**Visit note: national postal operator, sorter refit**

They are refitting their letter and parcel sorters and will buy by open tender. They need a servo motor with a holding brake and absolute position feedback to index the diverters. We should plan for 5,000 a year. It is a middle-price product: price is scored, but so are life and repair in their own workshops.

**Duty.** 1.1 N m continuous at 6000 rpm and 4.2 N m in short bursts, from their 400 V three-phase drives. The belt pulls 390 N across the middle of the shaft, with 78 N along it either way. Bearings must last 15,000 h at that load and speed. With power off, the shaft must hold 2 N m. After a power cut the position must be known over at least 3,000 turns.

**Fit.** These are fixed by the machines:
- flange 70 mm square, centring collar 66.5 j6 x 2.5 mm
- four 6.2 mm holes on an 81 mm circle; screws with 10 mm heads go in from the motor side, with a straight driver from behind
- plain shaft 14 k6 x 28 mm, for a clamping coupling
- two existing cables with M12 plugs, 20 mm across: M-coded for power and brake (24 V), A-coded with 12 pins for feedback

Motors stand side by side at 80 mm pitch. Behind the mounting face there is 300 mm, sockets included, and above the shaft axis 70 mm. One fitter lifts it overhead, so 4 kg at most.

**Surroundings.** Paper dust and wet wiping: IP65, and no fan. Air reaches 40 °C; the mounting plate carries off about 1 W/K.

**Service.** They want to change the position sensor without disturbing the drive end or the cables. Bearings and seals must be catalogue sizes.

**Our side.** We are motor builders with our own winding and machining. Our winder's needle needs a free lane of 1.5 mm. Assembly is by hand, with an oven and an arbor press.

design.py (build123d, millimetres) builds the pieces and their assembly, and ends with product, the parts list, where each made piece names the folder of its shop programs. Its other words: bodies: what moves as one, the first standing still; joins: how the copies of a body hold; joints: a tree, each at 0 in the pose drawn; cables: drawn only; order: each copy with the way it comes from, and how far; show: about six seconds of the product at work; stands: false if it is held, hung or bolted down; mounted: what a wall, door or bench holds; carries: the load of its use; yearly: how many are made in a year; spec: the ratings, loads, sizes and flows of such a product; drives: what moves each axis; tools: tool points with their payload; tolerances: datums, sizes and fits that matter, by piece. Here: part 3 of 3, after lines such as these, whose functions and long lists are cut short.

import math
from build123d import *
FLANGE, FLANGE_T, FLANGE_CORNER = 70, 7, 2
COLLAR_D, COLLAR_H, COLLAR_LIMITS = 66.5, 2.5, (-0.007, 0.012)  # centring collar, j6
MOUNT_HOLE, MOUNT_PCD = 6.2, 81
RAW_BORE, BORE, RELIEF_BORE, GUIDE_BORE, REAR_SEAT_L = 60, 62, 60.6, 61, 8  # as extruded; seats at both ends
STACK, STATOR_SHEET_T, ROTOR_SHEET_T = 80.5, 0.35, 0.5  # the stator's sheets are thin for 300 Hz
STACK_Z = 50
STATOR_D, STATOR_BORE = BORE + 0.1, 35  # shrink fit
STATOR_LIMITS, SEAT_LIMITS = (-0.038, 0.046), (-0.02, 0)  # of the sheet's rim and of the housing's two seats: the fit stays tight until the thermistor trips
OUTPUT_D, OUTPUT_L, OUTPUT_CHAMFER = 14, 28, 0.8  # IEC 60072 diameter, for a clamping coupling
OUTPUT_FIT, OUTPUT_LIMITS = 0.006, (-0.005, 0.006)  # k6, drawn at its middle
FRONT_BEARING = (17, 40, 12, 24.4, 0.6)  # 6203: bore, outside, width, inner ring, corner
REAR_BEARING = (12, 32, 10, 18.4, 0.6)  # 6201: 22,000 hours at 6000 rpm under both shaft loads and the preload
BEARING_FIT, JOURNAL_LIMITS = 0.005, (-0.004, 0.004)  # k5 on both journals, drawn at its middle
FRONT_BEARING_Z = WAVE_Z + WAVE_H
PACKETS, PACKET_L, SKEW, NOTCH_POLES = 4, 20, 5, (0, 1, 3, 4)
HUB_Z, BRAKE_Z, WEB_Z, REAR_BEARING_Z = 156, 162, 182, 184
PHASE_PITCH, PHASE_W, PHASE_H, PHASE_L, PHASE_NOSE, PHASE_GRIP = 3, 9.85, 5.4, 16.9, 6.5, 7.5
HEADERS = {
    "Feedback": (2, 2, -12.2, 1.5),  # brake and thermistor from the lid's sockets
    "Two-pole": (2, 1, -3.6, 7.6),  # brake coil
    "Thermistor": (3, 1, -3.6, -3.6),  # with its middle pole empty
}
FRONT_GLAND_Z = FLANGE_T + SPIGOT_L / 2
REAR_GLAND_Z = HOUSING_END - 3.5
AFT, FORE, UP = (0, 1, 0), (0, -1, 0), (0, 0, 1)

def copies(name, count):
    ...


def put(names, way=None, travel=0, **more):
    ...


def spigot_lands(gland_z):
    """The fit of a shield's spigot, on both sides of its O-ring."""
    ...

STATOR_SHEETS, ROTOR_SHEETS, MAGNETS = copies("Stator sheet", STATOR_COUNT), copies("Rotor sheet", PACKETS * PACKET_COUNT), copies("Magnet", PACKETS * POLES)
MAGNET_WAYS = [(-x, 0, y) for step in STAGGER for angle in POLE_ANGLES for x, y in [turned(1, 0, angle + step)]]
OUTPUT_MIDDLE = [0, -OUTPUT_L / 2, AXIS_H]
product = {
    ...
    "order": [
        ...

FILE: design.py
        # The brake's leads are passed through the shield's slot and lie in its cup.
        {"group": "rotor", "steps": [
            put("Shaft-1"), put("Front balance plate-1", AFT, 170), put(copies("Core key", 2), (-1, 0, 0), 20),
            *[put(f"@packet {k + 1}", AFT, 165) for k in range(PACKETS)], put("Rear balance plate-1", AFT, 85),
            *[put(magnet, way, 10) for magnet, way in zip(MAGNETS, MAGNET_WAYS)],
            put("Bandage-1", in_place="wound"), put("Key-1", (-1, 0, 0), 20), put(["Brake body-1", "Brake armature-1"], AFT, 60),
            put(["Rear bearing inner-1", "Rear bearing outer-1"], AFT, 30), put("Circlip-1", AFT, 20),
            put("Rear shield-1", AFT, 35), put(copies("Brake screw", 3), AFT, 80), put("Dowel-3", AFT, 20), put("Shield O-ring-2", FORE, 290)]},
        {"group": "front", "steps": [put("Front shield-1"), put("Shaft seal-1", AFT, 25), put("Shim-1", AFT, 20), put("Wave washer-1", AFT, 20), put("Shield O-ring-1", AFT, 20)]},
        {"group": "encoder", "steps": [put(["Encoder body-1", "Encoder hub-1"]), put("Encoder header-1", AFT, 10), put("Spring plate-1", AFT, 15), put(copies("Encoder screw", 2), AFT, 20)]},
        {"group": "cover", "steps": [put("Rear cover-1"), put("Cover O-ring-1", FORE, 10)]},
        {"group": "board", "steps": [put("Terminal board-1"), *[put(f"{name} header-1", UP, 10) for name in HEADERS]]},
        # Each O-ring is stretched onto its socket's neck; the sockets are screwed in with bare leads.
        *[{"group": name.lower(), "steps": [put(f"{name} socket-1"), put(f"Socket O-ring-{k + 1}", FORE, 10)]} for k, name in enumerate(("Power", "Feedback"))],
        {"group": "lid", "steps": [put("Box lid-1"), put(copies("Lead bush", 2), AFT, 20), put("@power", AFT, 20), put("@feedback", AFT, 20)]},
        # While the bore is empty, the stator's two plugs are passed up the front passage, 16 mm behind the shroud's lanes.
        {"group": "housing", "steps": [put("Housing-1"), put("@stator", FORE, 180), put("Dowel-1", FORE, 10), put("Dowel-2", AFT, 10)]},
        # The rotor stands in the press, its shaft's rear end on an anvil that reaches up through the empty cup. The housing is lowered over it
        # along a centre in the output end. The warmed front bearing is pushed on by its inner ring, so the force runs through the shaft alone.
        put("@rotor"), put("@housing", FORE, 290),
        put(["Front bearing inner-1", "Front bearing outer-1"], FORE, 60), put("@front", FORE, 60), put(copies("Flange screw", 8), FORE, 20),
        put(copies("Shield screw", 4), AFT, 15),
        # The brake's plug goes up the rear passage from the open cup. All of the box's plugs are then mated from above or behind, in full view.
        put("Gasket-1", UP, 10), put("Box base-1", UP, 10), put("Phase header-1", path=[[0, -12, 0], [0, 0, 20]]), put("Gasket-2", UP, 20),
        put("@board", UP, 20), put(copies("Board screw", 2), UP, 20), put("Thermistor plug-1", UP, 15), put("Two-pole plug-1", UP, 15),
        put("Earth lug-1", UP, 20), put("Earth washer-1", UP, 20), put("Earth screw-1", UP, 25), put("Phase plug-1", path=[[0, PHASE_NOSE, 0], [0, 0, 20]]), put("Feedback plug-1", UP, 15),
        # The encoder's plug goes down the rear passage into the empty cup, and is drawn out at the rear.
        put("@lid", UP, 25), put(copies("Lid screw", 4), UP, 35),
        put("@encoder", AFT, 65), put("Centre screw-1", AFT, 60), put(copies("Spring plate screw", 2), AFT, 25), put("Encoder plug-1", AFT, 15),
        put("@cover", AFT, 15), put(copies("Cover screw", 4), AFT, 15),
        put(["Rating label-1", "Seal label-1"], (1, 0, 0), 10), put("Warning label-1", UP, 10),
    ],
    "show": [*[step for angle in (120, 240, 360) for step in ({"move": {"shaft": angle}, "seconds": 0.6}, {"move": {"shaft": angle}, "seconds": 0.3})],
             {"move": {"shaft": 0}, "seconds": 1}, {"move": {"shaft": 1440}, "seconds": 2.5, "steady": True}],
    "tolerances": {
        "Stator sheet": {"features": [{"at": [STATOR_D / 2, 0, STATOR_SHEET_T / 2], "size": list(STATOR_LIMITS)}]},
        "Housing": {"features": [{"at": [BORE / 2, 0, z - FLANGE_T], "size": list(SEAT_LIMITS)} for z in (STACK_Z + STACK / 2, REAR_GLAND_Z)]},
        "Front shield": {"features": [*spigot_lands(FRONT_GLAND_Z), {"at": [COLLAR_D / 2, 0, -COLLAR_H / 2], "size": list(COLLAR_LIMITS)}]},
        "Rear shield": {"features": spigot_lands(REAR_GLAND_Z)},
        "Shaft": {"features": [{"at": [(OUTPUT_D + OUTPUT_FIT) / 2, 0, -OUTPUT_L / 2], "size": list(OUTPUT_LIMITS)},
                               *[{"at": [(bore + BEARING_FIT) / 2, 0, z + width / 2], "size": list(JOURNAL_LIMITS)}
                                 for (bore, _, width, *_), z in ((FRONT_BEARING, FRONT_BEARING_Z), (REAR_BEARING, REAR_BEARING_Z))]]},
    },
    "stands": False,
    "mounted": ["Front shield-1"],
    "spec": {"grams": 3400, "volts": 400, "watts": 690, "ip": 65, "mates": [["Front shield-1", f"PCD {MOUNT_PCD}"]],
             "loads": [{"on": "Shaft-1", "newtons": 390, "way": [0, 0, -1], "at": OUTPUT_MIDDLE}, {"on": "Shaft-1", "newtons": 78, "way": list(AFT), "at": OUTPUT_MIDDLE},
                       {"joint": "shaft", "newton_metres": 4.2}]},
}
